Subject: Racing quadcopter for our centres

Hello,

We run drone-racing centres, own the whole fleet and pay for every repair. We need a five-inch FPV racing quadcopter, flown through video goggles, and will take 400 a year. Our pilots hit gates daily and land in dusty or damp grass.

It flies on a six-cell pack, 25.2 V full and 220 g. Some sessions add an action camera of up to 160 g on the nose, so the payload is 0.38 kg. With all that aboard we want at least six times the weight in thrust. Each motor mount must bear 14.5 N of upward pull. The pack must stay on at 10 g. Without pack or action camera, the craft should weigh under 420 g.

It has to go into our cases with the propellers on. They measure 300 x 340 x 90 mm inside.

Please keep to the spares we already hold:
- circuit boards with four M3 mountings on a 30.5 mm square
- motors with four M3 holes on a 16 mm circle
- propellers with a 5 mm bore
- cameras 19 mm wide with M2 threads in their sides
- video transmitters with M2 holes on a 20 mm square
- XT60 battery plugs

Pilots set the camera angle by hand, anywhere from level to 50 degrees up. A broken arm must be changed at the track in 15 minutes with hex keys and no soldering iron.

This is a premium machine, but the parts that break should be cheap to replace. The builder is a small workshop that makes racing drones to order. It has no carbon-fibre sheet in stock, and its printer can't run soft plastics.

Regards,
Fleet manager

The designer's answer:

## What the flying asks of the craft

I plan for 370 g empty. With 380 g of payload that is 0.75 kg, or 7.4 N. Six times that is 44 N, so the rotors must average 11 N. The frame is designed for 14.5 N at each motor.

At 10 g the pack pulls 0.22 x 98 = 22 N on its strap. Knocks can't be put into one number, so the parts that get hit must come off easily.

## Placing four discs round a camera

The propellers are 131 mm across. The case leaves room for several motor patterns.

| Pattern | Result |
|---|---|
| Square, 157 x 157 mm | Same 222 mm diagonal, but no clearance to the camera cage: from a motor at (78.6, 78.6) to the cage at (68.5, 14), level with the blade tips, is 65.4 mm, and the blade radius is 65.5. To clear it by 8.5 mm takes 172 mm a side, or 303 mm over the discs, too long for the case |
| Wide, 136 mm fore and aft, 176 mm across | 5 mm between front and rear discs, 8.5 mm from disc to cage: chosen |

Over the discs the craft measures 267 x 307 mm.

## A frame that gives up one arm at a time

| Frame | Result |
|---|---|
| One-piece floor with arms | Fewest joints, but one broken arm scraps the floor and means stripping the craft |
| Separate arms between two full-length plates | Repairable, but about 11 g heavier: (43 x 40 + 43 x 36) mm² x 2.5 mm x 1.4 mg/mm³ |
| Separate arms, split floor | Chosen |

In the split floor, the bottom plate runs forward and carries the camera. The middle plate runs back and carries the video transmitter. They overlap only where they clamp the arms.

At its root each arm has one closed hole, at the standoff, and an open fork over the other two plate screws. To change it, undo the four motor screws, take out the arm screw, slacken the other two and draw the arm out. The motor stays on its soldered leads. Only the tape round them is cut. One flat arm fits all four corners, turned over for two of them.

## Laminate and arm thickness

Carbon laminate would be stiffer and tougher, but the workshop has none. Aluminium would bend and stay bent. I choose phenolic laminate, which the router cuts well. The same outlines would suit carbon sheet if it is bought later, so I still call these the carbon parts.

The arm is 11 x 6 mm. At the standoff hole, 14.5 N x 82 mm = 1.19 N m acts on (15 - 3.2) x 6²/6 = 71 mm³, which gives 17 MPa. The hole's edge may see three times that, 51 MPa, against about 100 MPa in bending, so stiffness decides. With a modulus of about 8 GPa the motor rises 14.5 x 74³ / (3 x 8000 x 198) = 1.2 mm. A 4 mm arm would move 3.4 times as far.

## Height under the deck

The two boards stand on silicone grommets on four M3 x 30 screws. The screws end 31.65 mm above the floor and the deck starts at 33.65. That settles the 20 mm standoffs: at 18 mm the screws would touch the deck.

## A cage without screws in the floor

Two 3 mm plates hold the camera. Their tabs stand in the bottom plate and pass up through the deck, and their hooks reach over the deck's front edge. The deck is held by five screws and clamps the cage. Soft inserts fill the 1.5 mm between each plate and the camera. One M2 screw a side squeezes them, and friction holds the tilt. The floor and the deck are the end stops, at 10 degrees down and 56 up.

## Motor and propeller

Ideal power for 14.5 N through a 131 mm disc is 14.5^1.5 / √(2 x 1.2 x 0.0135) = about 305 W. At an assumed 60 % efficiency that is about 510 W at the shaft.

| Per motor, at 30,000 rpm | Needed | Available |
|---|---|---|
| Torque for 14.5 N | 0.16 N m | 0.2 peak, 0.12 lasting |
| Current at 4.9 mN m/A | 33 A | 42 A peak |
| Voltage at 1950 rpm/V | 15.4 V plus losses | 25.2 V |

At 11 N the torque falls to 0.12 N m, about the lasting rating. A gear would add mass and a part to break, so the propeller sits straight on an outrunner's bell.

Thrust runs from the propeller through nut, shaft, retaining screw and lower bearing into the base and arm. The bearings are 684ZZ, at opposite ends of the base. The shaft slides in both, so the rotor lifts off once its screw is out. That screw's head reaches 0.2 mm below the foot, so the arm has a 7 mm relief there.

## Pieces and how they are made

At 400 craft a year, cutting from sheet and bar needs no tooling. Moulds are kept for shapes that need them.

| Piece | Material | Process and what it asks |
|---|---|---|
| Arms, floor plates, deck, camera plates | phenolic laminate | routed; inside corners are rounded for the cutter, and tab slots get corner reliefs |
| Standoffs, cross post | aluminium 6061-T6 | turned, tapped from both ends |
| Motor base, bell | aluminium 7075-T6 | turned, then milled, anodised |
| Flux ring | mild steel S235 | turned; 1.2 mm thick, closes the magnets' flux |
| Shaft | stainless steel 420 | turned, hardened, ground |
| Propellers, two of each hand | PC | moulded; 0.9 mm least thickness between the edges |
| Camera inserts, antenna holder | TPU | moulded, as the printer can't run it |
| Battery pad | rubber | laser cut |
| Strap, buckle | fabric, stainless spring steel 301 | cut and sewn; bent wire |
| Two circuit boards | FR4 | etched, placed, reflowed, then coated against water with solder pads and sockets masked |

Bought parts include the wound stators, magnets, bearings, camera, transmitter, receiver, antennas, plug, capacitor and fasteners.

## Leads and antennas

Three 20 AWG leads run along each arm under cloth tape. Two 12 AWG leads run to the battery plug and are tied to the front right standoff over a sleeve. An eight-core harness joins the boards. The receiver's plug has five ways, so it can't enter a 9 V socket. Both antennas snap into a holder on the tail standoff, behind the transmitter's metal box.

## Assembly and service

1. Press the nuts into the middle plate, then clamp the arms between the plates.
2. Build and balance the motors, and screw them on.
3. Fit the capacitor and speed controller, solder the leads, and brush the same coating over the joints.
4. Fit the flight controller, standoffs, antenna holder and transmitter.
5. Stand the cage in the floor, hook the deck under it, swing it down and screw it.
6. Add the strap, and lay and tie the battery leads, which were soldered on in step 3. Propellers go on last, after the motor directions are checked.

Five screws open the deck for work on the boards.

## Check against the brief

| Target | Verdict |
|---|---|
| 400 a year | Not shown: that is eight a week for 50 weeks, and the hours per craft are still to be worked out |
| Under 420 g | To be weighed; 370 g is an estimate |
| Payload 0.38 kg | Met in thrust on paper: about 44 N at the motors' lasting torque against 7.4 N; flight to be tested. The deck has three screws for the action camera's mount, which isn't in the model yet |
| Thrust six times weight | To be tested; 58 N / 7.36 N = 7.9 if the rotors reach 14.5 N, and somewhat less with an action camera on the nose, as the front pair then carries more |
| 14.5 N at each mount | Met on paper in the arm: 51 MPa against about 100; its clamp between the plates is to be tested |
| Pack held at 10 g | Upwards, met on paper: 54 x 20 mm of tape x 0.08 N/mm² = 86 N against 22 N; a taller pack shortens the overlap. Sideways only friction holds the pack: to be tested |
| Case 300 x 340 x 90 mm | Met: 267 x 307 x 74 mm with the strap closed |
| Spares' interfaces | Met: 30.5 mm board square, 16 mm motor circle, 5 mm propeller shaft, 19 mm camera, 20 mm transmitter square, XT60 |
| Camera level to 50 degrees | Range met: 10 down to 56 up. Grip, as the inserts creep: to be tested |
| Arm change in 15 minutes, no soldering | No soldering: met. Hex keys alone: missed, as the tape is cut; a wrap that opens by hand must replace it. Time: to be tested |
| Dust and damp grass | To be tested; the boards are coated but open, their sockets are bare and need a seal round the plugs, and the motors are unsealed |
| Gate hits | To be tested; the main weak spot, which may need carbon arms |
| Premium, with cheap wearing parts | Not costed; arm and propeller prices are needed before release |

Trade-offs and open points:
- Phenolic arms bear the thrust but will break sooner in a crash than carbon ones, and they flex more, which may limit the flight tuning. Their crash energy and resonance must be calculated before release; if either falls short, carbon sheet must be bought in.
- Full thrust draws about 4 x 510 / 0.85 / 25.2 = 95 A. The plug is rated at 60 A, so this is for bursts only, and the firmware must be set to bring the current back to 60 A after each.
- There is no fuse. Pulling the plug isolates the craft. A short from damp grass could start a fire before anyone gets there, so both boards are coated against water, solder joints included. Spare boards need the same once any leads are soldered on. The sockets stay bare for their plugs, so the risk is smaller but not gone. A fuse for the plus lead has to be worked out, and the buyer asked about flying without one.
- Moulded blades 0.9 mm thick at the tip cost some efficiency.

design.py (build123d, millimetres) builds the pieces and their assembly, and ends with product, the parts list, where each made piece names the folder of its shop programs. Its other words: bodies: what moves as one, the first standing still; joins: how the copies of a body hold; joints: a tree, each at 0 in the pose drawn; holds_by: the pair that keeps a setting, or hand, or load; flexible: thin and springy; stops: copies that meet at the end of a range; cables: drawn only; order: each copy with the way it comes from, and how far; show: about six seconds of the product at work; in_place: wound, tied or threaded where it sits; yearly: how many are made in a year; spec: the ratings, loads, sizes and flows of such a product; turn: leaves its place by turning; drives: what moves each axis; tools: tool points with their payload; balances: it walks, flies, swims or balances; tolerances: datums, sizes and fits that matter, by piece. Part 1 of 2:

FILE: design.py
"""Five-inch FPV quadcopter: split-floor carbon frame, four 2306 outrunners, two-board stack, tilting camera."""

import functools
import math
from bisect import bisect
from itertools import accumulate

from build123d import *


# ---------------------------------------------------------------- frame
CARBON = "phenolic laminate"
PLATE_T, ARM_T, CAGE_T = 2.5, 6, 3
MOTOR_X, MOTOR_Y = 68, 88
POST_X, POST_Y = 19, 22  # the four standoffs round the stack
TAIL_X, MOUNT_X = -64, 40  # tail standoff; third hole of the action-camera mount
ROOT_XY = 10  # inner arm screws, on a 20 mm square
STACK_XY = 15.25  # standard 30.5 x 30.5 M3 stack pattern
M3_HOLE, M2_HOLE, SINK_D = 3.2, 2.2, 6.8
BUTTON_H = 1.65  # the craft stands on its ISO 7380 M3 heads
PRESS_D, PRESS_L, PRESS_FLANGE_D, PRESS_FLANGE_T = 4.2, 2, 5.5, 1
PRESS_KNURL_D, PRESS_TIGHT = 4.6, 0.1  # a press nut's teeth broach their own grooves in the drilled hole; they are drawn as a plain, tight shank
STANDOFF_D, STANDOFF_L, STANDOFF_TAP, TAP_DRILL_DEPTH = 5, 20, 6.5, 8.5
Z_BOTTOM = BUTTON_H
Z_ARM = Z_BOTTOM + PLATE_T
Z_MID = Z_ARM + ARM_T
Z_BAY = Z_MID + PLATE_T
Z_STANDOFF = Z_BAY + PRESS_FLANGE_T
Z_DECK = Z_STANDOFF + STANDOFF_L
Z_TOP = Z_DECK + PLATE_T
CORNERS = [(1, 1), (1, -1), (-1, -1), (-1, 1)]  # front left, front right, rear right, rear left

ARM_W, GUARD_L, ARM_RELIEF_D = 11, 25.5, 7
ARM_L = math.hypot(MOTOR_X - POST_X, MOTOR_Y - POST_Y)  # from the standoff's screw to the motor
ARM_ANGLE = math.degrees(math.atan2(MOTOR_Y - POST_Y, MOTOR_X - POST_X))
ARM_GAP = 0.1  # each root stops so far short of the frame's middle planes
GUARD_SLOT = (10.8, 7.5, 3.2)  # place beyond the motor, length, width
WRAP_TURNS = [(12.5, 25, 0.6), (25, 47, 0.3), (47, 67, 0.45)]  # from, to along the arm; thickness of tape
WRAP_TOP_W, WRAP_RISE = 8, 2.3

# Left halves of the plates, nose to tail: x, y, corner radius
WAIST = [(27, 26, 3), (19, 32.5, 2.5), (0, 19.5, 26), (-19, 32.5, 2.5), (-27, 26, 3)]
BOTTOM_NOSE_X = 70.5
BOTTOM_EDGE = [(BOTTOM_NOSE_X, 20, 5), (29, 22.8, 3), *WAIST, (-27, 19, 4), (-19.5, 9, 6)]
MID_EDGE = [(16.5, 7, 5), (27, 19, 4), *WAIST, (-28, 19.5, 3), (-62.5, 17.5, 4), (-72.3, 0, 11)]
DECK_NOSE_X, DECK_SHOULDER_X = 59, 55.5
CAGE_Y, TAB_PLAY = 11, 0.02  # inner face of each camera plate; its tabs are a push fit
DECK_EDGE = [(DECK_NOSE_X, CAGE_Y - 1.5, 1.5), (DECK_SHOULDER_X, CAGE_Y - 0.4, 1), (DECK_SHOULDER_X, 17.3, 1.5), (29, 19, 9), (19.5, 30.6, 5), (10.5, 19.8, 9),
             (-11.5, 19.3, 6), (-19, 31.4, 4.8), (-27.5, 18.6, 6), (-62.5, 16.2, 4), (-72, 0, 11)]
DECK_WINDOW = [(-17.5, 2, 1), (-8.5, 2, 4), (5.5, 11, 1.3), (3.5, 14, 1.3)]
STRAP_SLOTS_X, STRAP_SLOT_L, STRAP_SLOT_W = (-34.5, -28.5, 13.8, 20), 21, 3
NOSE_WINDOW = [(34.5, 9.7, 2), (49, 8.5, 3)]
VENT_Y, VENT_D = 16, 8  # openings in the bottom plate, between the arms
TAIL_WINDOW = (11, 22, 3)  # under the transmitter
DECK_TAB, FLOOR_TAB = (34, 46), (53, 65)  # from, to in x
TAB_LEAD = (1, 0.7, 1.8)  # lead-ins of the upper tab, which draw the deck home as it swings down: rear, front, high
RELIEF_R = 0.8  # corner reliefs that let square tabs seat

# ---------------------------------------------------------------- camera cage
SOFT = "TPU"
CROSS_X, CROSS_Z, CROSS_L = 60.3, 40, 2 * CAGE_Y
HOOK_X, HOOK_PLAY, THROAT_PLAY, SEAT_DIP = 51.8, 0.1, 0.4, 1.5
CAGE_PRELOAD = 0.05  # the shoulders stand so much higher than the standoffs, and the deck clamps the cage
WINDOW = [(49.2, 22, 3), (57.5, 30.6, 5), (65, 26, 7), (69.2, 11.2, 3.2), (55.6, 11.2, 2.2), (54.6, 17, 6)]
INSERT_LIP, SQUEEZE, INSERT_SINK = 1, 0.2, 0.5  # squeeze: on each side of a soft press fit
CAMERA_X, CAMERA_Z, CAMERA_TILT = 57.3, 16, 30
CAMERA_W = 19  # standard micro camera, M2 side threads
CAMERA_BACK, CAMERA_FRONT, CAMERA_SOCKET_Z, LENS_D, LENS_L = 7, 5, 4, 17, 17
INSERT_FLANGE = CAGE_Y - CAMERA_W / 2
INSERT_SLOTS = [((CAMERA_X, CAMERA_Z), (62.8, 18.3)), ((57.2, 22.6), (60.8, 23.7))]

# ---------------------------------------------------------------- motor, z from the top of the arm
MOTOR_PCD = 16  # standard 16 x 16 M3 motor foot
FOOT_T, LUG_R, FOOT_HUB_R = 3, 2.7, 7
STATOR_D, STATOR_H, STATOR_BORE, STATOR_Z, TEETH = 23, 6, 11, 7, 12
YOKE_R, TOOTH_W, SHOE_T, SLOT_MOUTH = 6.6, 1.7, 0.7, 1.2
COIL_FROM, COIL_TURNS, COIL_WIRE, COIL_END = 6.9, 5, 0.7, 1.6
BEARING_BORE, BEARING_D, BEARING_W, BALL_D = 4, 9, 4, 1.6  # 684ZZ, with C3 play for its press fit
BEARING_Z, BEARING_SEAT_D = (2.5, 9.5), BEARING_D - 0.014  # a press fit in the tight part of N7, as the aluminium grows when warm
TUBE_TOP, TUBE_SHOULDER_D, TUBE_WEB_D = BEARING_Z[1] + BEARING_W, 12.4, 7.8
GLUE = 0.04  # on a diameter
BELL_D, BELL_Z, BELL_RIM_Z, BELL_ROOF_Z, BELL_CROWN_Z, SEAT_Z = 28.6, 6.1, 16.7, 15, 17.8, 18.3
BELL_RIM_R, SEAT_D, BELL_ROUND = 12.9, 8.6, 0.8
SPOKES, SPOKE_W, SPOKE_SLOT_W, SPOKE_SLOT_FROM, WINDOW_R = 5, 4, 1.7, 6, 12.7
AIR_GAP, MAGNET_T, MAGNET_H, MAGNET_W, POLES = 0.2, 0.9, 7, 3.8, 14  # a magnet covers about three quarters of its pole
MAGNET_Z = STATOR_Z + (STATOR_H - MAGNET_H) / 2
LIP_R, LEDGE_Z, POCKET_DEEP, POCKET_PLAY, POCKET_R = 12, 14.5, 0.7, 0.06, 1.3  # a toothed lip in the bell spaces the magnets and seats them
TEETH_Z = MAGNET_Z + MAGNET_H - POCKET_DEEP
RING_BORE, RING_D, RING_H = STATOR_D + 2 * (AIR_GAP + MAGNET_T), 27.6, TEETH_Z - BELL_Z  # 1.2 of steel closes the magnets' flux below its knee
PUTTY = (0.6, 1, 2)  # 2 mg between two magnets; the balancing machine gives each rotor its own dose and gap, to G6.3 (0.03 g mm)
SHAFT_D, SHAFT_TOP, SHAFT_BORE, COLLAR_D = 5, 32.8, 2.05, 5.6  # M5 x 0.8 propeller thread, long enough to pass the nut's nylon ring
SHAFT_PRESS, JOURNAL_PLAY, THREAD_Z = 0.03, 0.01, 23.5  # tight in the bell; it slides in both bearings, so the rotor lifts off once its screw is out
SHAFT_TAP = 6.5  # M2.5 for the retaining screw
ORING_CORD, ORING_ROOM, WASHER_T = 1, 0.8, 0.5
SHAFT_END = BEARING_Z[0] - ORING_ROOM

# ---------------------------------------------------------------- propeller, z from its seat
HUB_D, HUB_H, HUB_DRAFT = 13.4, 7, 0.7
HUB_BORE, HUB_LAND = 5.04, 2.8  # standard 5 mm propeller bore; its straight land centres it on the plain part of the shaft
HUB_CORES, HUB_CORE_D, HUB_CORE_DEEP = 9, 1.8, 5.5  # hollows under the nut's flange
BLADES, CAMBER = 3, 0.045
ROOT_BLEND = 1.5  # all round each blade's root: polycarbonate cracks from a sharp corner
NOSE_LAND, TRAILING_EDGE = 0.15, 0.3  # the mould parts on these two lands
BLADE_WALL, TIP_T = 1, 0.9  # the least that fills in polycarbonate: a blade keeps it until it tapers to its edges
BLADE = [  # radius; leading edge across, high; trailing edge across, high; thickness
    (4, 4.2, 5.3, -3.6, 1.3, 4.2), (8, 6.0, 6.1, -3.9, 0.8, 2.8), (13, 7.5, 6.6, -4.6, 0.6, 2.1), (20, 9.0, 7.0, -5.4, 0.8, 1.75),
    (30, 10.4, 7.0, -4.6, 1.9, 1.5), (40, 10.4, 6.4, -2.8, 2.7, 1.25), (50, 9.1, 5.4, -1.3, 3.1, BLADE_WALL), (57, 7.5, 4.6, -0.4, 3.1, TIP_T),
    (62, 5.5, 4.0, -0.1, 3.1, TIP_T), (65.4, 3.0, 3.5, 0, 3.1, TIP_T)]
PROP_ANGLES, BELL_ANGLES = (45, 71.6, 42.5, 68.5), (10, 56, 60, 20)
NUT_AF, NUT_H, NUT_HEX_H, NUT_FLANGE_D, NUT_CROWN_D, NUT_LIP = 8, 7.6, 5.6, 11.2, 7.6, 0.3

# ---------------------------------------------------------------- stack and electrics
BOARD_T, BOARD_HOLE = 1.6, 4
GROMMET_D, GROMMET_LOW, GROMMET_HIGH, NUT_M3_H = 5.6, 3.7, 1.2, 2.4
GROMMET_H = GROMMET_LOW + BOARD_T + GROMMET_HIGH
Z_ESC = Z_STANDOFF + GROMMET_LOW
Z_FC = Z_ESC + GROMMET_H + NUT_M3_H
ESC_TOP, FC_TOP = Z_ESC + BOARD_T, Z_FC + BOARD_T
ESC_EDGE = [(25, 10, 1.5), (20, 10, 1), (20, 16.8, 1.5), (12.6, 21, 1), (-12.6, 21, 1), (-20, 16.8, 1.5)]  # its corners stay 1.5 clear of the standoffs
PHASE_PITCH, PHASE_Y = 4.2, 18.9
PHASE_X = [PHASE_PITCH * (k - 2.5) for k in range(6)]
BATTERY_PAD = (22, 4.9)  # plus on the left, minus on the right
FC_L, FC_W, FC_R, USB_X = 37, 37, 3, -2.5
ESC_SOCKET_X, FC_SOCKET_X, SOCKET_MOUTH = -16.7, 15.2, 2.6  # middles of the JST SH sockets, and from there to their mouths
SH_PITCH, SH_H, SH_RISE, SH_OUT, CORE_D = 1, 2.8, 1.5, 2, 0.8  # standard JST SH plug, and its 28 AWG cores
VTX_SOCKET_Y, CAMERA_SOCKET_Y, RX_SOCKET_Y = -7, 6, 6.5
RX_WAYS = 5  # one stays empty: the 5 V receiver's plug is too wide for both 9 V sockets
VTX_X, VTX_L, VTX_W, VTX_H, VTX_HOLES = -43.3, 27.5, 35, 11.3, 20  # standard 20 x 20 M2 pattern
MMCX_Z, VTX_PLUG_Z = 3.2, 2.4
CAP_D, CAP_L, CAP_X, CAP_TIE_X = 10, 12.5, 25, 31  # the can lies ahead of the battery pads, and 3.2 lower than their board
TIE_W, TIE_T, TIE_HEAD, TIE_SLOT = 2.5, 1, (3.6, 5, 4.7), (3.6, 2)
RX_W, RX_H, UFL_AT, UFL_D, UFL_H = 10, 3.2, (-2.5, -2), 2, 1  # the receiver, and its standard U.FL socket
PLUG_AT, PLUG_WAY, PLUG_ACROSS = (0.3, -44.2, 47.7), (4, 3, -3), (3, 0, 4)
PLUG_W, PLUG_T, PLUG_L, PLUG_PITCH, COVER_L = 15.8, 8.2, 15, 7.2, 9.5  # standard XT60H
LEAD_D, PHASE_D = 4, 1.8  # 12 and 20 AWG silicone wire
LEAD_TIE_Z, LEAD_TIE_TURN, LEAD_TIE_TILT = 22.9, 14, 42
LEADS_AT_TIE = (4.1, -4.4), (7.7, -7.4)  # the leads as seen in the tie's own plane
GUARD_D, GUARD_H = 6, 16  # heat-shrink on the standoff, between its knurl and the leads

# ---------------------------------------------------------------- tail, pad and strap
ANTENNA_AT, ANTENNA_ANGLE = (-71.6, 6, 29.3), 47  # mouth of the holder; rise toward the tail
STALK_D, STALK_OUT, HEAD_D, HEAD_L = 3.8, 16, 16, 13
SLEEVE_D, SLEEVE_SQUEEZE, SLEEVE_GRIP_L = 9, 0.05, 8  # it grips the standoff by its upper end only
SOCKET_D, SOCKET_L, SOCKET_FLOOR, SLIT_W, WEB_T = 6.8, 12, 1.2, 2.7, 2.2  # stalk and coax snap in from the side through the slit
HEEL_H, HEEL_PLAY = 10, 0.2  # the heel stands against the transmitter, and keeps the holder from turning
DIPOLE_AT, DIPOLE_L, DIPOLE_WIRE = (-81, -6.5, 30.5), 52, 1.5  # upright behind the tail, 10 clear of the carbon
TEE_D, TEE_L, TIP_L, STEM_D, STEM_L = 3.6, 16, 6.5, 3, 8
CLIP_D, CLIP_H, CLIP_MOUTH, SHELF_Z, SHELF_T = 7, 6.5, 2.5, 24.5, 2.4
PAD_X, PAD_L, PAD_W, PAD_T, PAD_R = -5.5, 31, 38.5, 2, 2.5
PAD_STAR_X, PAD_STAR_L, PAD_STAR_W = -2.5, 14.5, 4.2
STRAP_W, STRAP_T, STRAP_TIP_L, STRAP_TIP_R, TAPE_T = 20, 1.5, 10, 9, 0.7
STRAP_BEND_R, STRAP_UNDER, STRAP_LAY = 1.6 * STRAP_T, 1.5, STRAP_T + 2 * TAPE_T  # hook and loop fill the room between the two turns
ARCH_FRONT, ARCH_REAR = (-4.5, 51, 19.2), (-4.5, 44.2, 25.6)  # x, z, radius
STRAP_EYE, STRAP_LOOP = (-24.3, 47.2, 2.8), (-36, 49.6, 5.2)
EYE_LAP_Z, EYE_LAP_T = (36.6, 40.5), STRAP_T + 0.02  # from, to: the end lies on the strap here, and is tacked through it
SEAM_Y, STITCH_L, THREAD_W, THREAD_PROUD, THREAD_SUNK = 7.8, 3.5, 0.5, 0.25, 0.3
BUCKLE_WIRE, BUCKLE_W, BUCKLE_R, BUCKLE_GAP = 2, 26, 3, 0.4
BUCKLE_FRONT, BUCKLE_REAR = (STRAP_EYE[0] - 1.4, STRAP_EYE[1] - 2.3), (STRAP_LOOP[0] + 3.6, STRAP_LOOP[1] - 0.4)  # its bars lie in the sewn eye and in the fold
BUCKLE_SPAN = math.dist(BUCKLE_FRONT, BUCKLE_REAR)

UP = (Align.CENTER, Align.CENTER, Align.MIN)
DOWN = (Align.CENTER, Align.CENTER, Align.MAX)


def polar(r, angle):
    return r * math.cos(math.radians(angle)), r * math.sin(math.radians(angle))


def four(x, y):
    return [(sx * x, sy * y) for sx, sy in CORNERS]


def both_sides(half):
    return [*half, *((x, -y, r) for x, y, r in reversed(half) if y)]


def outline(corners):
    """A face through corners (x, y, radius), each rounded by its radius."""
    with BuildSketch(mode=Mode.PRIVATE) as sketch:
        with BuildLine():
            points = [Vector(x, y) for x, y, _ in corners]
            if sum(a.cross(b).Z for a, b in zip(points, points[1:] + points[:1])) < 0:
                points, corners = points[::-1], corners[::-1]
            ends = []
            for k, (p, (_, _, r)) in enumerate(zip(points, corners)):
                back, on = (points[k - 1] - p).normalized(), (points[(k + 1) % len(points)] - p).normalized()
                reach = r / math.tan(math.radians(back.get_angle(on) / 2))
                ends.append((p + back * reach, p + on * reach))
                if r:
                    TangentArc(*ends[-1], tangent=-back)
            for (_, a), (b, _) in zip(ends, ends[1:] + ends[:1]):
                Line(a, b)
        make_face()
    return sketch.sketch


def turned(points):
    """The half section (radius, z) of a round piece, ready to revolve."""
    return Plane.XZ * outline([(*p, 0)[:3] for p in points])


def tab_slots(tab):
    """Slots for the tabs of both camera plates, with reliefs in their corners."""
    length, width = tab[1] - tab[0] + 2 * TAB_PLAY, CAGE_T + 2 * TAB_PLAY
    with BuildSketch(mode=Mode.PRIVATE) as slots:
        with Locations(*[(sum(tab) / 2, side * (CAGE_Y + CAGE_T / 2)) for side in (1, -1)]):
            Rectangle(length, width)
            with GridLocations(length - 1.3 * RELIEF_R, width - 1.3 * RELIEF_R, 2, 2):
                Circle(RELIEF_R)
    return slots.sketch


# ================================================================ carbon parts
def on_arm(x, y):
    """A place on the frame, as seen from the front left arm: x along it from the standoff's screw."""
    seen = Vector(x - POST_X, y - POST_Y).rotate(Axis.Z, -ARM_ANGLE)
    return seen.X, seen.Y


FOOT_HOLES = [polar(MOTOR_PCD / 2, 45 + 90 * k) for k in range(4)]


def make_arm():
    flank = [(2, 7.5, 20), (15, ARM_W / 2, 12), (ARM_L - 13.5, ARM_W / 2, 4), (ARM_L - 7.5, 12.2, 3.8), (ARM_L, 8.8, 5), (ARM_L + 7, 12.2, 3.8), (ARM_L + 13, 5, 12), (ARM_L + GUARD_L, 1.2, 1.5)]
    root = [(*on_arm(x, y), 1.5) for x, y in ((11, ARM_GAP), (6, ARM_GAP), (ARM_GAP, 6), (ARM_GAP, 11))]  # the roots butt against each other
    with BuildPart() as arm:
        with BuildSketch():
            add(outline(both_sides(flank) + root))
            with Locations((0, 0), *[(ARM_L + x, y) for x, y in FOOT_HOLES]):
                Circle(M3_HOLE / 2, mode=Mode.SUBTRACT)
            SlotCenterPoint(on_arm(0, 0), on_arm(STACK_XY, STACK_XY), M3_HOLE, mode=Mode.SUBTRACT)  # a fork: the arm draws out past the slackened root and stack screws
            with Locations((ARM_L, 0)):
                Circle(ARM_RELIEF_D / 2, mode=Mode.SUBTRACT)
            with Locations((ARM_L + GUARD_SLOT[0], 0)):
                SlotOverall(*GUARD_SLOT[1:], mode=Mode.SUBTRACT)
        extrude(amount=ARM_T)
    return arm.part


FRAME_HOLES = four(POST_X, POST_Y) + four(ROOT_XY, ROOT_XY) + four(STACK_XY, STACK_XY)
VTX_SCREWS = [(VTX_X + x, y) for x, y in four(VTX_HOLES / 2, VTX_HOLES / 2)]
FLUSH_SCREWS = [(-POST_X, POST_Y), (-POST_X, -POST_Y), (TAIL_X, 0), (MOUNT_X, 0)]
BUTTON_SCREWS = [(POST_X, POST_Y), (POST_X, -POST_Y)]


def make_bottom_plate():
    with BuildPart() as plate:
        with BuildSketch():
            add(outline(both_sides(BOTTOM_EDGE)))
            add(outline(both_sides(NOSE_WINDOW)), mode=Mode.SUBTRACT)
            add(tab_slots(FLOOR_TAB), mode=Mode.SUBTRACT)
            with Locations(*FRAME_HOLES):
                Circle(M3_HOLE / 2, mode=Mode.SUBTRACT)
            with Locations((0, VENT_Y), (0, -VENT_Y)):
                Circle(VENT_D / 2, mode=Mode.SUBTRACT)
            with Locations(*[(CAP_TIE_X, side * (CAP_D + TIE_T) / 2) for side in (1, -1)]):
                RectangleRounded(*TIE_SLOT, RELIEF_R, mode=Mode.SUBTRACT)  # for the capacitor's tie
        extrude(amount=PLATE_T)
    return plate.part


def make_middle_plate():
    with BuildPart() as plate:
        with BuildSketch():
            add(outline(both_sides(MID_EDGE)))
            with Locations(*FRAME_HOLES, (TAIL_X, 0)):
                Circle(PRESS_D / 2, mode=Mode.SUBTRACT)
            with Locations(*VTX_SCREWS):
                Circle(M2_HOLE / 2, mode=Mode.SUBTRACT)
            with Locations((VTX_X, 0)):
                RectangleRounded(*TAIL_WINDOW, mode=Mode.SUBTRACT)
        extrude(amount=PLATE_T)
    return plate.part


def make_deck():
    with BuildPart() as deck:
        with BuildSketch():
            add(outline(both_sides(DECK_EDGE)))
            add(tab_slots(DECK_TAB), mode=Mode.SUBTRACT)
            for side in (1, -1):
                add(outline([(x, side * y, r) for x, y, r in DECK_WINDOW]), mode=Mode.SUBTRACT)
            with Locations(*[(x, 0) for x in STRAP_SLOTS_X]):
                SlotOverall(STRAP_SLOT_L, STRAP_SLOT_W, rotation=90, mode=Mode.SUBTRACT)
            with Locations(*BUTTON_SCREWS):
                Circle(M3_HOLE / 2, mode=Mode.SUBTRACT)
        extrude(amount=PLATE_T)
        with Locations(*[(x, y, PLATE_T) for x, y in FLUSH_SCREWS]):
            CounterSinkHole(M3_HOLE / 2, SINK_D / 2, counter_sink_angle=90)  # ISO 10642 M3
    return deck.part


def make_camera_plate():
    """Lies flat: its x is the frame's x, its y the frame's z."""
    lip, throat, hook, shoulder = BOTTOM_NOSE_X + TAB_PLAY, DECK_SHOULDER_X + THROAT_PLAY, Z_TOP + HOOK_PLAY, Z_DECK + CAGE_PRELOAD
    (rear, front), (rear_lead, front_lead, lead_h), inset = DECK_TAB, TAB_LEAD, 0.65 * RELIEF_R
    edge = [(49.6, Z_ARM, 0), (FLOOR_TAB[0], Z_ARM, 0), (FLOOR_TAB[0], Z_BOTTOM, 0.4), (FLOOR_TAB[1], Z_BOTTOM, 0.4), (FLOOR_TAB[1], Z_ARM, 0), (lip, Z_ARM, 0),
            (lip, 1, 0), (75, 4.5, 6), (75.5, 16, 25), (70.5, 29.5, 20), (64.2, 36, 4), (64.2, 47, 3.7), (HOOK_X - 1.2, hook, 0.6), (throat, hook, 0), (throat, Z_DECK - SEAT_DIP, RELIEF_R),
            (HOOK_X + 1, Z_DECK - SEAT_DIP, 2), (HOOK_X - 2, shoulder, 0), (front, shoulder, 0), (front, Z_TOP - lead_h, 0), (front - front_lead, Z_TOP, 0),
            (rear + rear_lead, Z_TOP, 0), (rear, Z_TOP - lead_h, 0), (rear, shoulder, 0), (30, shoulder, 0.5), (32.3, 23, 14), (47, 11.5, 11)]
    reliefs = [(FLOOR_TAB[0] - inset, Z_ARM - inset), (FLOOR_TAB[1] + inset, Z_ARM - inset), (lip - inset, Z_ARM - inset), (throat - inset, hook - inset),
               (rear - RELIEF_R, shoulder), (front + RELIEF_R, shoulder)]
    with BuildPart() as plate:
        with BuildSketch():
            add(outline(edge))
            add(outline(WINDOW), mode=Mode.SUBTRACT)
            with Locations(*reliefs):
                Circle(RELIEF_R, mode=Mode.SUBTRACT)
            with Locations((CROSS_X, CROSS_Z)):
                Circle(M3_HOLE / 2, mode=Mode.SUBTRACT)
        extrude(amount=CAGE_T)
    return plate.part


# ================================================================ standoffs and soft parts
def pillar(length):
    """Knurled, and tapped M3 from both ends."""
    core, point = 1.25, 0.75
    with BuildPart() as part:
        Cylinder(STANDOFF_D / 2, length, align=UP)
        chamfer(part.edges().filter_by(GeomType.CIRCLE), 0.2)
        bore = [(0, 0), (1.5, 0), (1.5, STANDOFF_TAP), (core, STANDOFF_TAP), (core, TAP_DRILL_DEPTH), (0, TAP_DRILL_DEPTH + point)]
        revolve(turned(bore), Axis.Z, mode=Mode.SUBTRACT)
        revolve(turned([(r, length - z) for r, z in bore]), Axis.Z, mode=Mode.SUBTRACT)
    return part.part


def make_standoff():
    return pillar(STANDOFF_L)


def make_cross_post():
    return pillar(CROSS_L)


def make_right_insert():
    """Fills the camera plate's window, in that plate's coordinates; its flange lies between plate and camera."""
    with BuildPart() as insert:
        with BuildSketch():
            offset(outline(WINDOW), SQUEEZE)
        extrude(amount=CAGE_T)
        with BuildSketch():
            offset(outline(WINDOW), INSERT_LIP)
        extrude(amount=-INSERT_FLANGE)
        with BuildSketch():
            for a, b in INSERT_SLOTS:
                SlotCenterPoint((Vector(a) + Vector(b)) / 2, b, M2_HOLE)
        extrude(amount=2 * CAGE_T, both=True, mode=Mode.SUBTRACT)
        with Locations((CAMERA_X, CAMERA_Z, CAGE_T)):
            Cylinder(2.2, INSERT_SINK, align=DOWN, mode=Mode.SUBTRACT)  # for the ISO 4762 M2 head
    return insert.part


def make_left_insert():
    with BuildPart() as insert:
        add(mirror(make_right_insert(), Plane.XY, mode=Mode.PRIVATE))
    return insert.part


ANTENNA_WAY = Vector(*polar(1, 180 - ANTENNA_ANGLE)).rotate(Axis.X, 90)
ANTENNA = Plane(ANTENNA_AT, x_dir=(0, 1, 0), z_dir=ANTENNA_WAY)


SOCKET = Plane(Vector(ANTENNA_AT) - Vector(TAIL_X, 0, Z_BAY), x_dir=(0, 1, 0), z_dir=ANTENNA_WAY)
CLIP = Vector(DIPOLE_AT) - Vector(TAIL_X, 0, Z_BAY + STEM_D / 2)  # the middle of the clip's top, on which the dipole's stem rests
SLEEVE_L, SLEEVE_BORE, SOCKET_BORE = Z_DECK - Z_BAY, STANDOFF_D - 2 * SLEEVE_SQUEEZE, STALK_D - 2 * SQUEEZE
SLEEVE_CORE = [(0, 0), (3, 0), (3, PRESS_FLANGE_T + 0.2), (2.75, PRESS_FLANGE_T + 0.6), (2.6, SLEEVE_L - SLEEVE_GRIP_L - 1), (SLEEVE_BORE / 2, SLEEVE_L - SLEEVE_GRIP_L),
               (SLEEVE_BORE / 2, SLEEVE_L), (0, SLEEVE_L)]  # its mouth clears the press nut
FILL_X, SHELF_X, WEB_FOOT_X = -5, -10.3, -2.7  # the holder is solid across as far back as the first two, so that it leaves the mould
SHUT_OFF = math.tan(math.radians(4))  # the lean of the steps in its mould's parting, which the shelf's edge follows


def clip_mouth(width, outside):
    """A slit from the axis toward +x, with a lead-in."""
    return outline(both_sides([(outside / 2, width / 2 + 1, 0), (outside / 2 - 1.3, width / 2, 0), (0, width / 2, 0)]))


def make_antenna_holder():
    """About the tail standoff, from the middle plate up: a slit socket for the video antenna on the left, a clip for the dipole on the right."""
    length, r, heel = SOCKET_L + SOCKET_FLOOR, SLEEVE_D / 2, VTX_X - VTX_L / 2 - HEEL_PLAY - TAIL_X
    mouth, foot, across = SOCKET.origin, SOCKET.origin - ANTENNA_WAY * length, SOCKET.y_dir * (SOCKET_D / 2 - 0.2)
    web = outline([(mouth.X + 1, mouth.Z - 2, 0), (WEB_FOOT_X, mouth.Z - 11, 0), (WEB_FOOT_X, 0, 0), (-1, 0, 0), (-1, foot.Z + 1, 0)])
    shelf = outline([(-2, mouth.Y, 0), (-2, -r + 0.6, 0), (SHELF_X, CLIP.Y - 1, 3), (CLIP.X, CLIP.Y - 1, 0), (CLIP.X, CLIP.Y + CLIP_D / 2 - 0.3, 0), (SHELF_X - SHUT_OFF * (mouth.Y - 2), 2, 0),
                     (SHELF_X, mouth.Y, 0)])
    with BuildPart() as holder:
        Cylinder(r, SLEEVE_L, align=UP)
        with BuildSketch():
            add(outline(both_sides([(heel, r - 0.2, 1), (0, r - 0.2, 0)])))
        extrude(amount=HEEL_H)
        with BuildSketch(SOCKET):
            Circle(SOCKET_D / 2)
        extrude(amount=-length)
        extrude(Plane.XZ.offset(-mouth.Y) * web, WEB_T, dir=(0, -1, 0))
        with BuildSketch(Plane.XZ):  # between socket and sleeve
            add(web)
            add(outline([(p.X, p.Z, 0) for p in (mouth + across, foot + across, foot - across, mouth - across)]))
            with Locations((FILL_X, 0)):
                Rectangle(SLEEVE_L, SLEEVE_L, align=Align.MIN, mode=Mode.INTERSECT)
        extrude(amount=-mouth.Y)
        extrude(Plane.XY.offset(SHELF_Z - Z_BAY) * shelf, SHELF_T, dir=(0, 0, 1))
        with Locations(CLIP):
            Cylinder(CLIP_D / 2, CLIP_H, align=DOWN)
            Cylinder(TEE_D / 2 - SQUEEZE, CLIP_H, align=DOWN, mode=Mode.SUBTRACT)
        with BuildSketch(Plane(CLIP, x_dir=(0, -1, 0))):
            add(clip_mouth(CLIP_MOUTH, CLIP_D))
        extrude(amount=-CLIP_H, mode=Mode.SUBTRACT)
        revolve(turned(SLEEVE_CORE), Axis.Z, mode=Mode.SUBTRACT)
        with Locations(SOCKET):
            Cylinder(SOCKET_BORE / 2, SOCKET_L, align=DOWN, mode=Mode.SUBTRACT)
        with BuildSketch(SOCKET):
            Circle(SLIT_W / 2)
            add(clip_mouth(SLIT_W, SOCKET_D))
        extrude(amount=-length, mode=Mode.SUBTRACT)
    return holder.part


def make_battery_pad():
    blade = [(0, 0, 0), (2, -PAD_STAR_W / 3, 0), (PAD_STAR_L + 3, 0, 0.3), (3, 2 * PAD_STAR_W / 3, 0)]
    with BuildPart() as pad:
        with BuildSketch():
            RectangleRounded(PAD_L, PAD_W, PAD_R)
            with Locations((PAD_STAR_X - PAD_X, 0)):
                Circle(PAD_STAR_W / 2, mode=Mode.SUBTRACT)
                with PolarLocations(0, 3, 60):
                    add(outline(blade), mode=Mode.SUBTRACT)
        extrude(amount=PAD_T)
    return pad.part


@functools.cache
def strap_run():
    """The strap's middle line in x, z, from the sewn end to the tip: (point, point) for a straight, (point, point, radius, degrees) for a bend, left turns positive."""
    under, lap = Z_DECK - STRAP_UNDER + STRAP_BEND_R, STRAP_SLOTS_X[1] + EYE_LAP_T
    flare = (lap + STRAP_BEND_R, EYE_LAP_Z[1])
    outer = [(x, z, -r - STRAP_LAY) for x, z, r in (ARCH_REAR, ARCH_FRONT)]
    rolls = [(lap, EYE_LAP_Z[0], 0), (*flare, -STRAP_BEND_R), STRAP_EYE, (*flare, STRAP_BEND_R + EYE_LAP_T),
             (STRAP_SLOTS_X[1] + STRAP_BEND_R, under, STRAP_BEND_R), (STRAP_SLOTS_X[2] - STRAP_BEND_R, under, STRAP_BEND_R),
             ARCH_FRONT, ARCH_REAR, (*STRAP_LOOP[:2], -STRAP_LOOP[2]), *outer, (outer[1][0] - outer[1][2], outer[1][1] - STRAP_TIP_L, 0)]
    straights = []
    for (xa, za, ra), (xb, zb, rb) in zip(rolls, rolls[1:]):
        heading = math.degrees(math.atan2(zb - za, xb - xa) - math.asin((rb - ra) / math.hypot(xb - xa, zb - za)))
        right = Vector(*polar(1, heading - 90))
        straights.append((Vector(xa, za) + right * ra, Vector(xb, zb) + right * rb, heading))
    run = [straights[0][:2]]
    for (_, a, before), (b, c, after), (_, _, r) in zip(straights, straights[1:], rolls[1:]):
        run += [(a, b, abs(r), (after - before) % 360 if r > 0 else -((before - after) % 360)), (b, c)]
    return run


# How far along the strap each stretch begins, and the stretches by name
STRAP_MARKS = [0, *accumulate((p[1] - p[0]).length if len(p) == 2 else p[2] * math.radians(abs(p[3])) for p in strap_run())]
EYE, UNDER_DECK, RISE, BUCKLE_BEND, RETURN, TIP = 3, 8, 10, 15, 17, 20


def on_strap(s, left):
    """The point s along the strap and so far left of its middle line, in x, z."""
    run = strap_run()
    k = min(bisect(STRAP_MARKS, s), len(run)) - 1
    a, b = run[k - k % 2]
    way, gone = (b - a).normalized(), s - STRAP_MARKS[k]
    normal = way.rotate(Axis.Z, 90)
    if k % 2 == 0:
        return a + way * gone + normal * left
    r = math.copysign(*run[k][2:])
    return b + normal * r + (normal * (left - r)).rotate(Axis.Z, math.degrees(gone / r))


def strap_band(start, end, faces):
    """The side view of a layer on the strap, between two places along it and two distances to the left."""
    marks = [start, *(s for s in STRAP_MARKS if start < s < end), end]
    with BuildSketch(mode=Mode.PRIVATE) as band:
        with BuildLine():
            for left in faces:
                for a, b in zip(marks, marks[1:]):
                    if bisect(STRAP_MARKS, (a + b) / 2) % 2:
                        Line(on_strap(a, left), on_strap(b, left))
                    else:
                        ThreePointArc(*[on_strap(s, left) for s in (a, (a + b) / 2, b)])
            for s in (start, end):
                Line(*[on_strap(s, left) for left in faces])
        make_face()
    return Plane.XZ * band.sketch


def make_strap():
    tip = strap_run()[TIP][1]
    with BuildPart() as strap:
        extrude(strap_band(0, STRAP_MARKS[-1], (STRAP_T / 2, -STRAP_T / 2)), STRAP_W / 2, both=True)
        fillet([e for e in strap.edges().filter_by(Axis.X) if abs(e.center().Z - tip.Y) < 0.01 and abs(e.center().X - tip.X) < 0.01], STRAP_TIP_R)
    return strap.part


def strap_tape(start, end):
    with BuildPart() as tape:
        extrude(strap_band(start, end, (-STRAP_T / 2, -STRAP_T / 2 - TAPE_T)), STRAP_W / 2, both=True)
    return tape.part


def make_loop_tape():
    """On the outside of the arch, from the deck nearly to the buckle."""
    return strap_tape(STRAP_MARKS[RISE] + 4, STRAP_MARKS[BUCKLE_BEND] - 5)


def make_hook_tape():
    """On the same face, beyond the buckle: folded back, it lies in the loops."""
    return strap_tape(STRAP_MARKS[RETURN], STRAP_MARKS[-1] - STRAP_TIP_R)


def seam_row(start, end, side):
    """The side view of a row of stitches along the left (1) or right (-1) face; between two stitches the thread dips into the webbing."""
    count = round((end - start) / STITCH_L)
    place = lambda k, high: (*tuple(on_strap(start + (end - start) * k / count, side * (STRAP_T / 2 + high)))[:2], 0)
    top = [place(k + f, high) for k in range(count) for f, high in ((0, -0.1), (0.25, THREAD_PROUD), (0.75, THREAD_PROUD))]
    under = [place(k / 2, -THREAD_SUNK) for k in range(2 * count + 1)]
    return Plane.XZ * outline([*top, place(count, -0.1), *under[::-1]])


def strap_face(s, side):
    """A plane on one face of the strap: x along it, z outward."""
    here, ahead, out = (Plane.XZ.from_local_coords(on_strap(s + more, side * left)) for more, left in ((0, STRAP_T / 2), (0.01, STRAP_T / 2), (0, STRAP_T)))
    normal = (out - here).normalized()
    return Plane(here, x_dir=(ahead - here) - normal * normal.dot(ahead - here), z_dir=normal)


def make_edge_seam():
    """Sews both tapes on: two rows along the edges that meet round the tip, and a middle row as far as the hooks."""
    start, end, stitches = STRAP_MARKS[RISE] + 3, STRAP_MARKS[TIP], 7
    with BuildPart() as seam:
        for y, stop in ((SEAM_Y, end), (-SEAM_Y, end), (0, STRAP_MARKS[RETURN] + 3)):
            extrude(Pos(0, y, 0) * seam_row(start, stop, 1), THREAD_W / 2, both=True)
        with Locations(strap_face(start + STITCH_L / 2, 1)):
            Box(THREAD_W, 2 * SEAM_Y, THREAD_SUNK)
        with BuildSketch(strap_face(end, 1).offset(-THREAD_SUNK + 0.05)):
            Circle(SEAM_Y + THREAD_W / 3)
            Circle(SEAM_Y - THREAD_W / 3, mode=Mode.SUBTRACT)
            with Locations((-0.4, 0)):
                Rectangle(STRAP_W, STRAP_W, align=(Align.MIN, Align.CENTER), mode=Mode.INTERSECT)
        extrude(amount=THREAD_SUNK / 2)
        with Locations(strap_face(end, 1)), PolarLocations(SEAM_Y - 0.05, stitches, 90 / stitches - 90, 180):
            Box(THREAD_W, 0.7 * STITCH_L, 2 * THREAD_PROUD - 0.1)
    return seam.part


def make_eye_seam():
    """Three bar tacks close the eye through both layers, and three rows run round it; only what lies on the face is drawn."""
    with BuildPart() as seam:
        for y in (SEAM_Y, -SEAM_Y, 0):
            extrude(Pos(0, y, 0) * seam_row(0.3, STRAP_MARKS[EYE + 1], -1), THREAD_W / 2, both=True)
        with Locations(*[strap_face(STRAP_MARKS[1] * k / 4, -1) for k in (1, 2, 3)]):
            Box(THREAD_W, STRAP_W - 2, 2 * THREAD_PROUD - 0.1)
    return seam.part


def make_buckle():
    """A wire ring; its ends meet inside the strap's sewn eye, at +x."""
    x, y = BUCKLE_SPAN / 2, BUCKLE_W / 2
    with BuildPart() as buckle:
        with BuildLine() as wire:
            FilletPolyline((x, BUCKLE_GAP / 2), (x, y), (-x, y), (-x, -y), (x, -y), (x, -BUCKLE_GAP / 2), radius=BUCKLE_R)
        with BuildSketch(Plane((x, BUCKLE_GAP / 2, 0), z_dir=(0, 1, 0))):
            Circle(BUCKLE_WIRE / 2)
        sweep(path=wire.line)
    return buckle.part


# ================================================================ motor
def make_motor_base():
    seat, web, tube, lead = BEARING_SEAT_D / 2, TUBE_WEB_D / 2, (STATOR_BORE - GLUE) / 2, 0.3
    lower, upper = BEARING_Z[0] + BEARING_W, BEARING_Z[1]
    with BuildPart() as base:
        with BuildSketch() as foot:
            Circle(FOOT_HUB_R)
            with PolarLocations(0, 4, 45):
                SlotCenterPoint((MOTOR_PCD / 4, 0), (MOTOR_PCD / 2, 0), 2 * LUG_R)
            fillet([v for v in foot.vertices() if abs(math.hypot(v.X, v.Y) - FOOT_HUB_R) < 0.01 and abs(v.X * v.Y) > 1], 2.2)
            with Locations(*FOOT_HOLES):
                Circle(1.5, mode=Mode.SUBTRACT)  # M3
        extrude(amount=FOOT_T)
        revolve(turned([(0, FOOT_T), (TUBE_SHOULDER_D / 2, FOOT_T), (TUBE_SHOULDER_D / 2, STATOR_Z), (tube, STATOR_Z), (tube, TUBE_TOP - lead), (tube - lead, TUBE_TOP), (0, TUBE_TOP)]), Axis.Z)
        revolve(turned([(0, 0), (seat + lead, 0), (seat, lead), (seat, lower), (web, lower), (web, upper), (seat, upper), (seat, TUBE_TOP - lead), (seat + lead, TUBE_TOP), (0, TUBE_TOP)]), Axis.Z, mode=Mode.SUBTRACT)
    return base.part


def bell_openings():
    """Five windows, and a slot down each spoke."""
    with BuildSketch(mode=Mode.PRIVATE) as openings:
        Circle(WINDOW_R)
        with PolarLocations(WINDOW_R / 2, SPOKES):
            Rectangle(WINDOW_R + 1, SPOKE_W, mode=Mode.SUBTRACT)
        fillet([v for v in openings.vertices() if math.hypot(v.X, v.Y) > WINDOW_R - 0.1], 1)
        fillet([v for v in openings.vertices() if math.hypot(v.X, v.Y) < SPOKE_W], 1.6)
        with PolarLocations((SPOKE_SLOT_FROM + WINDOW_R) / 2, SPOKES):
            SlotOverall(WINDOW_R - SPOKE_SLOT_FROM, SPOKE_SLOT_W)
    return openings.sketch


def magnet_pocket():
    """Open toward the axis; its round corners lie behind the magnet."""
    with BuildSketch(mode=Mode.PRIVATE) as pocket:
        with Locations((RING_D / 2 - GLUE, 0)):
            RectangleRounded(RING_D / 4, MAGNET_W + POCKET_PLAY, POCKET_R, align=(Align.MAX, Align.CENTER))
    return pocket.sketch


def make_bell():
    bore, skirt = SHAFT_D / 2, (RING_D + GLUE) / 2
    section = [(bore, BELL_ROOF_Z), (LIP_R, BELL_ROOF_Z),
               (LIP_R, TEETH_Z), (skirt, TEETH_Z), (skirt, BELL_Z), (BELL_D / 2, BELL_Z), (BELL_D / 2, BELL_RIM_Z, BELL_ROUND), (BELL_RIM_R, BELL_RIM_Z),
               (SEAT_D / 2 + SEAT_Z - BELL_CROWN_Z, BELL_CROWN_Z), (SEAT_D / 2, SEAT_Z), (bore, SEAT_Z)]
    with BuildPart() as bell:
        revolve(turned(section), Axis.Z)
        extrude(Plane.XY.offset(LEDGE_Z) * bell_openings(), SEAT_Z, dir=(0, 0, 1), mode=Mode.SUBTRACT)
        for k in range(POLES):
            extrude(Pos(0, 0, TEETH_Z) * Rot(0, 0, 360 * k / POLES) * magnet_pocket(), POCKET_DEEP, mode=Mode.SUBTRACT)
    return bell.part


def make_flux_ring():
    with BuildPart() as ring:
        with BuildSketch():
            Circle(RING_D / 2)
            Circle(RING_BORE / 2, mode=Mode.SUBTRACT)
        extrude(amount=RING_H)
        chamfer(ring.edges().group_by(Axis.Z)[-1].sort_by(SortBy.LENGTH)[-1], 0.3)
    return ring.part


def make_shaft():
    journal, fit, stud, lead = (BEARING_BORE - JOURNAL_PLAY) / 2, (SHAFT_D + SHAFT_PRESS) / 2, SHAFT_D / 2, 0.3
    section = [(1.25, SHAFT_END), (journal - 0.2, SHAFT_END), (journal, SHAFT_END + 0.2), (journal, TUBE_TOP),
               (COLLAR_D / 2, TUBE_TOP), (COLLAR_D / 2, BELL_ROOF_Z), (fit, BELL_ROOF_Z),
               (fit, SEAT_Z - lead), (stud, SEAT_Z), (stud, SHAFT_TOP - 0.5), (stud - 0.5, SHAFT_TOP), (SHAFT_BORE / 2, SHAFT_TOP), (SHAFT_BORE / 2, SHAFT_END + SHAFT_TAP), (1.25, SHAFT_END + SHAFT_TAP)]
    with BuildPart() as shaft:
        revolve(turned(section), Axis.Z)
    return shaft.part


def in_flux_ring(thick, width):
    """The section of what is glued inside the flux ring, about +x."""
    with BuildSketch(mode=Mode.PRIVATE) as section:
        Circle((RING_BORE - GLUE) / 2)
        Circle(RING_BORE / 2 - thick, mode=Mode.SUBTRACT)
        Rectangle(RING_BORE, width, align=(Align.MIN, Align.CENTER), mode=Mode.INTERSECT)
    return section.sketch


def make_magnet():
    with BuildPart() as magnet:
        extrude(in_flux_ring(MAGNET_T, MAGNET_W), MAGNET_H)
        chamfer([e for e in magnet.edges().filter_by(Axis.Z) if abs(e.center().Y) > 1 and e.center().X > LIP_R], 0.2)
    return magnet.part


def make_balancing_putty():
    with BuildPart() as putty:
        extrude(in_flux_ring(*PUTTY[:2]), PUTTY[2])
    return putty.part


def make_stator_core():
    with BuildPart() as core:
        with BuildSketch():
            Circle(STATOR_D / 2)
            Circle(STATOR_D / 2 - SHOE_T, mode=Mode.SUBTRACT)
            with PolarLocations(STATOR_D / 2, TEETH, 180 / TEETH):
                Rectangle(4 * SHOE_T, SLOT_MOUTH, mode=Mode.SUBTRACT)
            with PolarLocations((YOKE_R + STATOR_D / 2 - SHOE_T) / 2, TEETH):
                Rectangle(STATOR_D / 2 - YOKE_R, TOOTH_W)
            Circle(YOKE_R)
            Circle(STATOR_BORE / 2, mode=Mode.SUBTRACT)
        extrude(amount=STATOR_H)
    return core.part


def make_winding():
    """Twelve coils, each five turns long, and the crossovers that link them under the stator."""
    with BuildPart(mode=Mode.PRIVATE) as coil:
        for k in range(COIL_TURNS):
            r = COIL_FROM + k * COIL_WIRE
            width = 2 * r * math.tan(math.pi / TEETH) - 0.3
            with BuildPart() as turn:
                with BuildSketch(Plane.YZ.offset(r)):
                    with Locations((0, STATOR_H / 2)):
                        RectangleRounded(width, STATOR_H + 2 * COIL_END, 1.5)
                extrude(amount=COIL_WIRE)
                chamfer([e for e in turn.edges() if e.bounding_box().size.X < 0.01], 0.2)
        Box(STATOR_D, TOOTH_W, STATOR_H, align=UP, mode=Mode.SUBTRACT)
    with BuildPart() as winding:
        with BuildSketch(Plane.XY.offset(-COIL_END + 0.4)):
            Circle(COIL_FROM + 0.9 * COIL_WIRE)
            Circle(COIL_FROM - 0.2, mode=Mode.SUBTRACT)
        extrude(amount=COIL_WIRE)
        with PolarLocations(0, TEETH):
            add(coil.part)
    return winding.part

def ring(bore, outside, height):
    with BuildPart() as part:
        with BuildSketch():
            Circle(outside / 2)
            Circle(bore / 2, mode=Mode.SUBTRACT)
        extrude(amount=height)
    return part.part


def ball_track(play):
    return Pos(0, 0, BEARING_W / 2) * Torus((BEARING_BORE + BEARING_D) / 4, BALL_D / 2 + play, mode=Mode.PRIVATE)


def make_bearing_inner():
    with BuildPart() as inner:
        revolve(turned([(BEARING_BORE / 2, 0), (2.8, 0), (2.8, BEARING_W), (BEARING_BORE / 2, BEARING_W)]), Axis.Z)
        add(ball_track(0.03), mode=Mode.SUBTRACT)
    return inner.part


def make_bearing_outer():
    """With its shields, and its balls as one ring."""
    with BuildPart() as outer:
        revolve(turned([(BEARING_D / 2, 0), (BEARING_D / 2, BEARING_W), (3.7, BEARING_W), (3.7, BEARING_W - 0.3), (2.9, BEARING_W - 0.3), (2.9, 0.3), (3.7, 0.3), (3.7, 0)]), Axis.Z)
        add(ball_track(0))
    return outer.part


def make_oring():
    with BuildPart() as oring:
        Torus((BEARING_BORE + ORING_CORD) / 2, ORING_CORD / 2)
    return oring.part


# ================================================================ propeller
CHORD_STATIONS = (0, 0.025, 0.1, 0.3, 0.5, 0.75, 0.88, 0.95, 1)  # from the leading edge
CHORD_FULLNESS = (0, 0.44, 0.78, 1, 0.88, 0.52, 0.28, 0.12, 0)  # as on a NACA four-digit section
WALL_FULLNESS = (0, 0.55, 0.92, 1, 1, 1, 0.92, 0.62, 0)
CHORD_RUN = [math.sqrt(s) for s in CHORD_STATIONS]  # a spline at this pace rounds the nose


def blade_line(row, face):
    """Points across the blade at one radius: face 1 is its back, -1 its underside, 0 its middle line."""
    r, y0, z0, y1, z1, thick = row
    lands = [NOSE_LAND + (TRAILING_EDGE - NOSE_LAND) * s for s in CHORD_STATIONS]
    depths = [land + max((thick - land) * full, (min(thick, BLADE_WALL) - land) * least) for land, full, least in zip(lands, CHORD_FULLNESS, WALL_FULLNESS)]
    return [Vector(r, y0 + (y1 - y0) * s, z0 + (z1 - z0) * s + 4 * CAMBER * (y0 - y1) * s * (1 - s) + face * depth / 2) for s, depth in zip(CHORD_STATIONS, depths)]


def blade_section(row):
    back, under = blade_line(row, 1), blade_line(row, -1)
    spline = lambda points: Edge.make_spline(points, parameters=CHORD_RUN)
    return Face(Wire([spline(back), Edge.make_line(back[-1], under[-1]), spline(under), Edge.make_line(under[0], back[0])]))


@functools.cache
def make_propeller_ccw():
    taper, run_out = HUB_H * math.tan(math.radians(HUB_DRAFT)), 2 * ROOT_BLEND  # under the trailing edges the blends run out through the seat
    hub = [(HUB_BORE / 2, -run_out), (HUB_D / 2 + taper * run_out / HUB_H, -run_out), (HUB_D / 2 - taper, HUB_H, 0.5), (HUB_BORE / 2 + taper, HUB_H), (HUB_BORE / 2, HUB_LAND)]
    blade = loft([blade_section(row) for row in BLADE])
    with BuildPart() as propeller:
        revolve(turned(hub).rotate(Axis.Z, 180), Axis.Z)
        with PolarLocations(0, BLADES):
            add(blade)
        fillet([e for e in propeller.edges().filter_by(GeomType.BSPLINE) if math.hypot(e.center().X, e.center().Y) < HUB_D], ROOT_BLEND)
        split(bisect_by=Plane.XY)
        with Locations((0, 0, HUB_H)), PolarLocations((HUB_D + HUB_BORE) / 4, HUB_CORES, 180 / HUB_CORES):
            Cone(HUB_CORE_D / 2 - taper, HUB_CORE_D / 2, HUB_CORE_DEEP, align=DOWN, mode=Mode.SUBTRACT)
    return propeller.part


def make_propeller_cw():
    blades = make_propeller_ccw()
    with BuildPart() as propeller:
        add(mirror(blades, Plane.XZ, mode=Mode.PRIVATE))
    return propeller.part


# ================================================================ boards, bare
def make_speed_controller():
    with BuildPart() as board:
        with BuildSketch():
            add(outline(both_sides(ESC_EDGE)))
            with Locations(*four(STACK_XY, STACK_XY)):
                Circle(BOARD_HOLE / 2, mode=Mode.SUBTRACT)
        extrude(amount=BOARD_T)
    return board.part


def make_flight_controller():
    with BuildPart() as board:
        with BuildSketch():
            RectangleRounded(FC_L, FC_W, FC_R)
            with Locations(*four(STACK_XY, STACK_XY)):
                Circle(BOARD_HOLE / 2, mode=Mode.SUBTRACT)
        extrude(amount=BOARD_T)
    return board.part


# ================================================================ bought parts
def shank(d, length):
    tip = 0.12 * d
    return [(0, -length), (d / 2 - tip, -length), (d / 2, tip - length)]


def screw(section, key, top, deep):
    with BuildPart() as part:
        revolve(turned(section), Axis.Z)
        with BuildSketch(Plane.XY.offset(top)):
            RegularPolygon(key / 2, 6, major_radius=False)
        extrude(amount=-deep, mode=Mode.SUBTRACT)
    return part.part


def make_button_screw(d, length):  # ISO 7380
    head, high, key = {3: (5.7, BUTTON_H, 2), 2.5: (4.7, 1.4, 1.5)}[d]
    return screw([*shank(d, length), (d / 2, 0), (head / 2, 0), (head / 2, 0.15 * high), (0.4 * head, high, 0.75 * high), (0, high)], key, high, 0.65 * high)


def make_cap_screw(d, length):  # ISO 4762
    head, key = {3: (5.5, 2.5), 2: (3.8, 1.5)}[d]
    return screw([*shank(d, length), (d / 2, 0), (head / 2, 0), (head / 2, d, 0.15 * d), (0, d)], key, d, 0.55 * d)


def make_flush_screw(length):  # ISO 10642 M3
    return screw([*shank(3, length), (1.5, -1.86), (3.36, 0), (0, 0)], 2, 0, 1.1)


def make_nut():  # ISO 4032 M3
    with BuildPart() as nut:
        with BuildSketch():
            RegularPolygon(2.75, 6, major_radius=False)
        extrude(amount=NUT_M3_H)
        revolve(turned([(1.5, 0), (2.7, 0), (3.3, 0.35), (3.3, NUT_M3_H - 0.35), (2.7, NUT_M3_H), (1.5, NUT_M3_H)]), Axis.Z, mode=Mode.INTERSECT)
    return nut.part


def make_lock_nut():  # ISO 10511 M3
    with BuildPart() as nut:
        add(make_nut())
        revolve(turned([(1.5, NUT_M3_H), (2.6, NUT_M3_H), (2.6, 4, 0.4), (1.5, 4)]), Axis.Z)
    return nut.part


def make_press_nut():
    knurl = (PRESS_D + PRESS_TIGHT) / 2
    with BuildPart() as nut:
        revolve(turned([(1.5, -PRESS_L), (knurl - 0.3, -PRESS_L), (knurl, 0.3 - PRESS_L), (knurl, 0), (PRESS_FLANGE_D / 2, 0), (PRESS_FLANGE_D / 2, PRESS_FLANGE_T), (1.5, PRESS_FLANGE_T)]), Axis.Z)
    return nut.part


def make_prop_nut():
    bore, crown = SHAFT_D / 2, NUT_CROWN_D / 2
    with BuildPart() as nut:
        with BuildSketch():
            RegularPolygon(NUT_AF / 2, 6, major_radius=False)
        extrude(amount=NUT_HEX_H)
        revolve(turned([(bore, 0), (4.8, 0), (4.8, NUT_HEX_H - 0.6), (crown, NUT_HEX_H), (bore, NUT_HEX_H)]), Axis.Z, mode=Mode.INTERSECT)
        revolve(turned([(bore, 0), (NUT_FLANGE_D / 2, 0), (NUT_FLANGE_D / 2, 1, 0.4), (crown, 2), (crown, NUT_H, 0.5), (bore + 0.2, NUT_H), (bore + 0.2, NUT_H - NUT_LIP),
                        (crown - 0.7, NUT_H - NUT_LIP), (crown - 0.7, NUT_HEX_H), (bore, NUT_HEX_H)]), Axis.Z)
    return nut.part


def make_prop_nut_insert():
    return ring(SHAFT_D, NUT_CROWN_D - 1.4, NUT_H - NUT_HEX_H - NUT_LIP)


def make_grommet():
    r, waist, top = GROMMET_D / 2, BOARD_HOLE / 2, GROMMET_LOW + BOARD_T
    with BuildPart() as grommet:
        revolve(turned([(1.5, 0), (r, 0, 0.4), (r, GROMMET_LOW), (waist, GROMMET_LOW), (waist, top), (r, top), (r, GROMMET_H, 0.4), (1.5, GROMMET_H)]), Axis.Z)
    return grommet.part


def make_camera():
    """About its side threads; it looks along +x."""
    r = LENS_D / 2
    with BuildPart() as camera:
        with BuildSketch(Plane.XZ):
            add(outline(both_sides([(CAMERA_FRONT, CAMERA_W / 2, 1.5), (-CAMERA_BACK, CAMERA_W / 2, 3)])))
        extrude(amount=CAMERA_W / 2, both=True)
        grip = [p for x in (9, 10.4, 11.8) for p in ((x, 7.5), (x + 0.2, 7.1), (x + 0.7, 7.1), (x + 0.9, 7.5))]
        lens = [(0, 0), (0, 6.5), (7.5, 6.5), (7.5, 7.5), *grip, (13.5, 7.5), (14.5, r), (LENS_L, r), (LENS_L, r - 1), (LENS_L - 1.2, r - 1), (LENS_L - 1.2, 0)]
        revolve(outline([(x, y, 0) for x, y in lens]), Axis.X)
        for side in (1, -1):
            with BuildSketch(Plane.XZ.offset(side * CAMERA_W / 2)):
                Circle(1)  # M2
            extrude(amount=-side * 4.5, mode=Mode.SUBTRACT)
        with Locations((-CAMERA_BACK, 0, CAMERA_SOCKET_Z)):
            Box(2 * SH_OUT, 6, 3, mode=Mode.SUBTRACT)  # socket
    return camera.part


def make_lens():
    r = LENS_D / 2 - 1
    with BuildPart() as lens:
        with BuildSketch():
            with BuildLine():
                Polyline((LENS_L - 0.1, 0), (LENS_L - 1.2, 0), (LENS_L - 1.2, r), (LENS_L - 0.2, r), (LENS_L - 0.6, 4), (LENS_L - 0.9, 4), (LENS_L - 0.9, 2))  # a dished ring round the pupil
                TangentArc((LENS_L - 0.1, 0), (LENS_L - 0.9, 2), tangent=(0, 1))
            make_face()
        revolve(axis=Axis.X)
    return lens.part


def make_transmitter():
    with BuildPart() as box:
        with BuildSketch():
            RectangleRounded(VTX_L, VTX_W, 1)
        extrude(amount=VTX_H)
        chamfer(box.edges().group_by(Axis.Z)[-1], 0.3)
        with BuildSketch(Plane.XY.offset(VTX_H)):  # the fan's inlet
            Circle(8.5)
            Circle(4.5, mode=Mode.SUBTRACT)
            with PolarLocations(6.5, 3, 90):
                Rectangle(5, 1.2, mode=Mode.SUBTRACT)
        extrude(amount=-3, mode=Mode.SUBTRACT)
        with Locations(*[(x, y, VTX_H) for x, y in four(VTX_L / 2 - 2.2, VTX_W / 2 - 2.2)]):
            Cylinder(1.4, 0.8, align=DOWN, mode=Mode.SUBTRACT)  # lid screws
        with Locations((0, VTX_W / 2, 7.8)):
            with GridLocations(3, 0, 6, 1):
                Box(2.1, 8, 4.6, mode=Mode.SUBTRACT)  # air outlets between the fins
        with Locations((0, VTX_W / 2, MMCX_Z)):
            Cylinder(1.5, 4, rotation=(90, 0, 0), mode=Mode.SUBTRACT)
        with Locations((0, -VTX_W / 2, VTX_PLUG_Z)):
            Box(7, 6, 2.8, mode=Mode.SUBTRACT)
        with Locations(*four(VTX_HOLES / 2, VTX_HOLES / 2)):
            Cylinder(1, 4.5, align=UP, mode=Mode.SUBTRACT)  # M2
    return box.part


def make_transmitter_plug():
    with BuildPart() as plug:
        Box(7.04, 3, 2.8, align=(Align.CENTER, Align.MIN, Align.CENTER))
        Box(7.8, 1.8, 2.8, align=(Align.CENTER, Align.MAX, Align.CENTER))
    return plug.part


def make_loom_plug(ways):
    """As much of a JST SH plug as stands out of its socket."""
    width, ahead = (ways + 1) * SH_PITCH, (Align.MIN, Align.CENTER, Align.CENTER)
    with BuildPart() as plug:
        Box(SH_OUT, width, SH_H, align=ahead)
        with Locations((SH_OUT - 0.7, 0, 0)):
            Box(0.7, width + 1.6, SH_H / 2, align=ahead)  # ears to pull it by
        with BuildSketch(Plane.YZ.offset(SH_OUT)):
            with GridLocations(SH_PITCH, 0, ways, 1):
                Rectangle(CORE_D, 2 * CORE_D)
        extrude(amount=-SH_OUT / 2, mode=Mode.SUBTRACT)
    return plug.part


def make_coax_plug():
    """Right-angle MMCX, pushed in along -y; the cable leaves toward the tail."""
    with BuildPart() as plug:
        with BuildSketch(Plane.XZ.offset(2)):
            Circle(1.5)
        extrude(amount=-4)
        with Locations((0, 3.5, 0)):
            Box(3.8, 3.8, 3.8)
        with BuildSketch(Plane.YZ):
            with Locations((3.5, 0)):
                Circle(1.1)
        extrude(amount=-4)
    return plug.part


def make_antenna_stalk():
    with BuildPart() as stalk:
        with Locations((0, 0, STALK_OUT)):
            Cylinder(STALK_D / 2, STALK_OUT + SOCKET_L, align=DOWN)
    return stalk.part


def make_antenna_head():
    r, neck = HEAD_D / 2, STALK_D / 2 + 0.9
    with BuildPart() as head:
        revolve(turned([(0, 0), (STALK_D / 2, 0), (STALK_D / 2, -2), (neck, -2), (neck, 0, 0.5), (r, 0, 2.5), (r, HEAD_L, 2.5), (0, HEAD_L)]), Axis.Z)
    return head.part
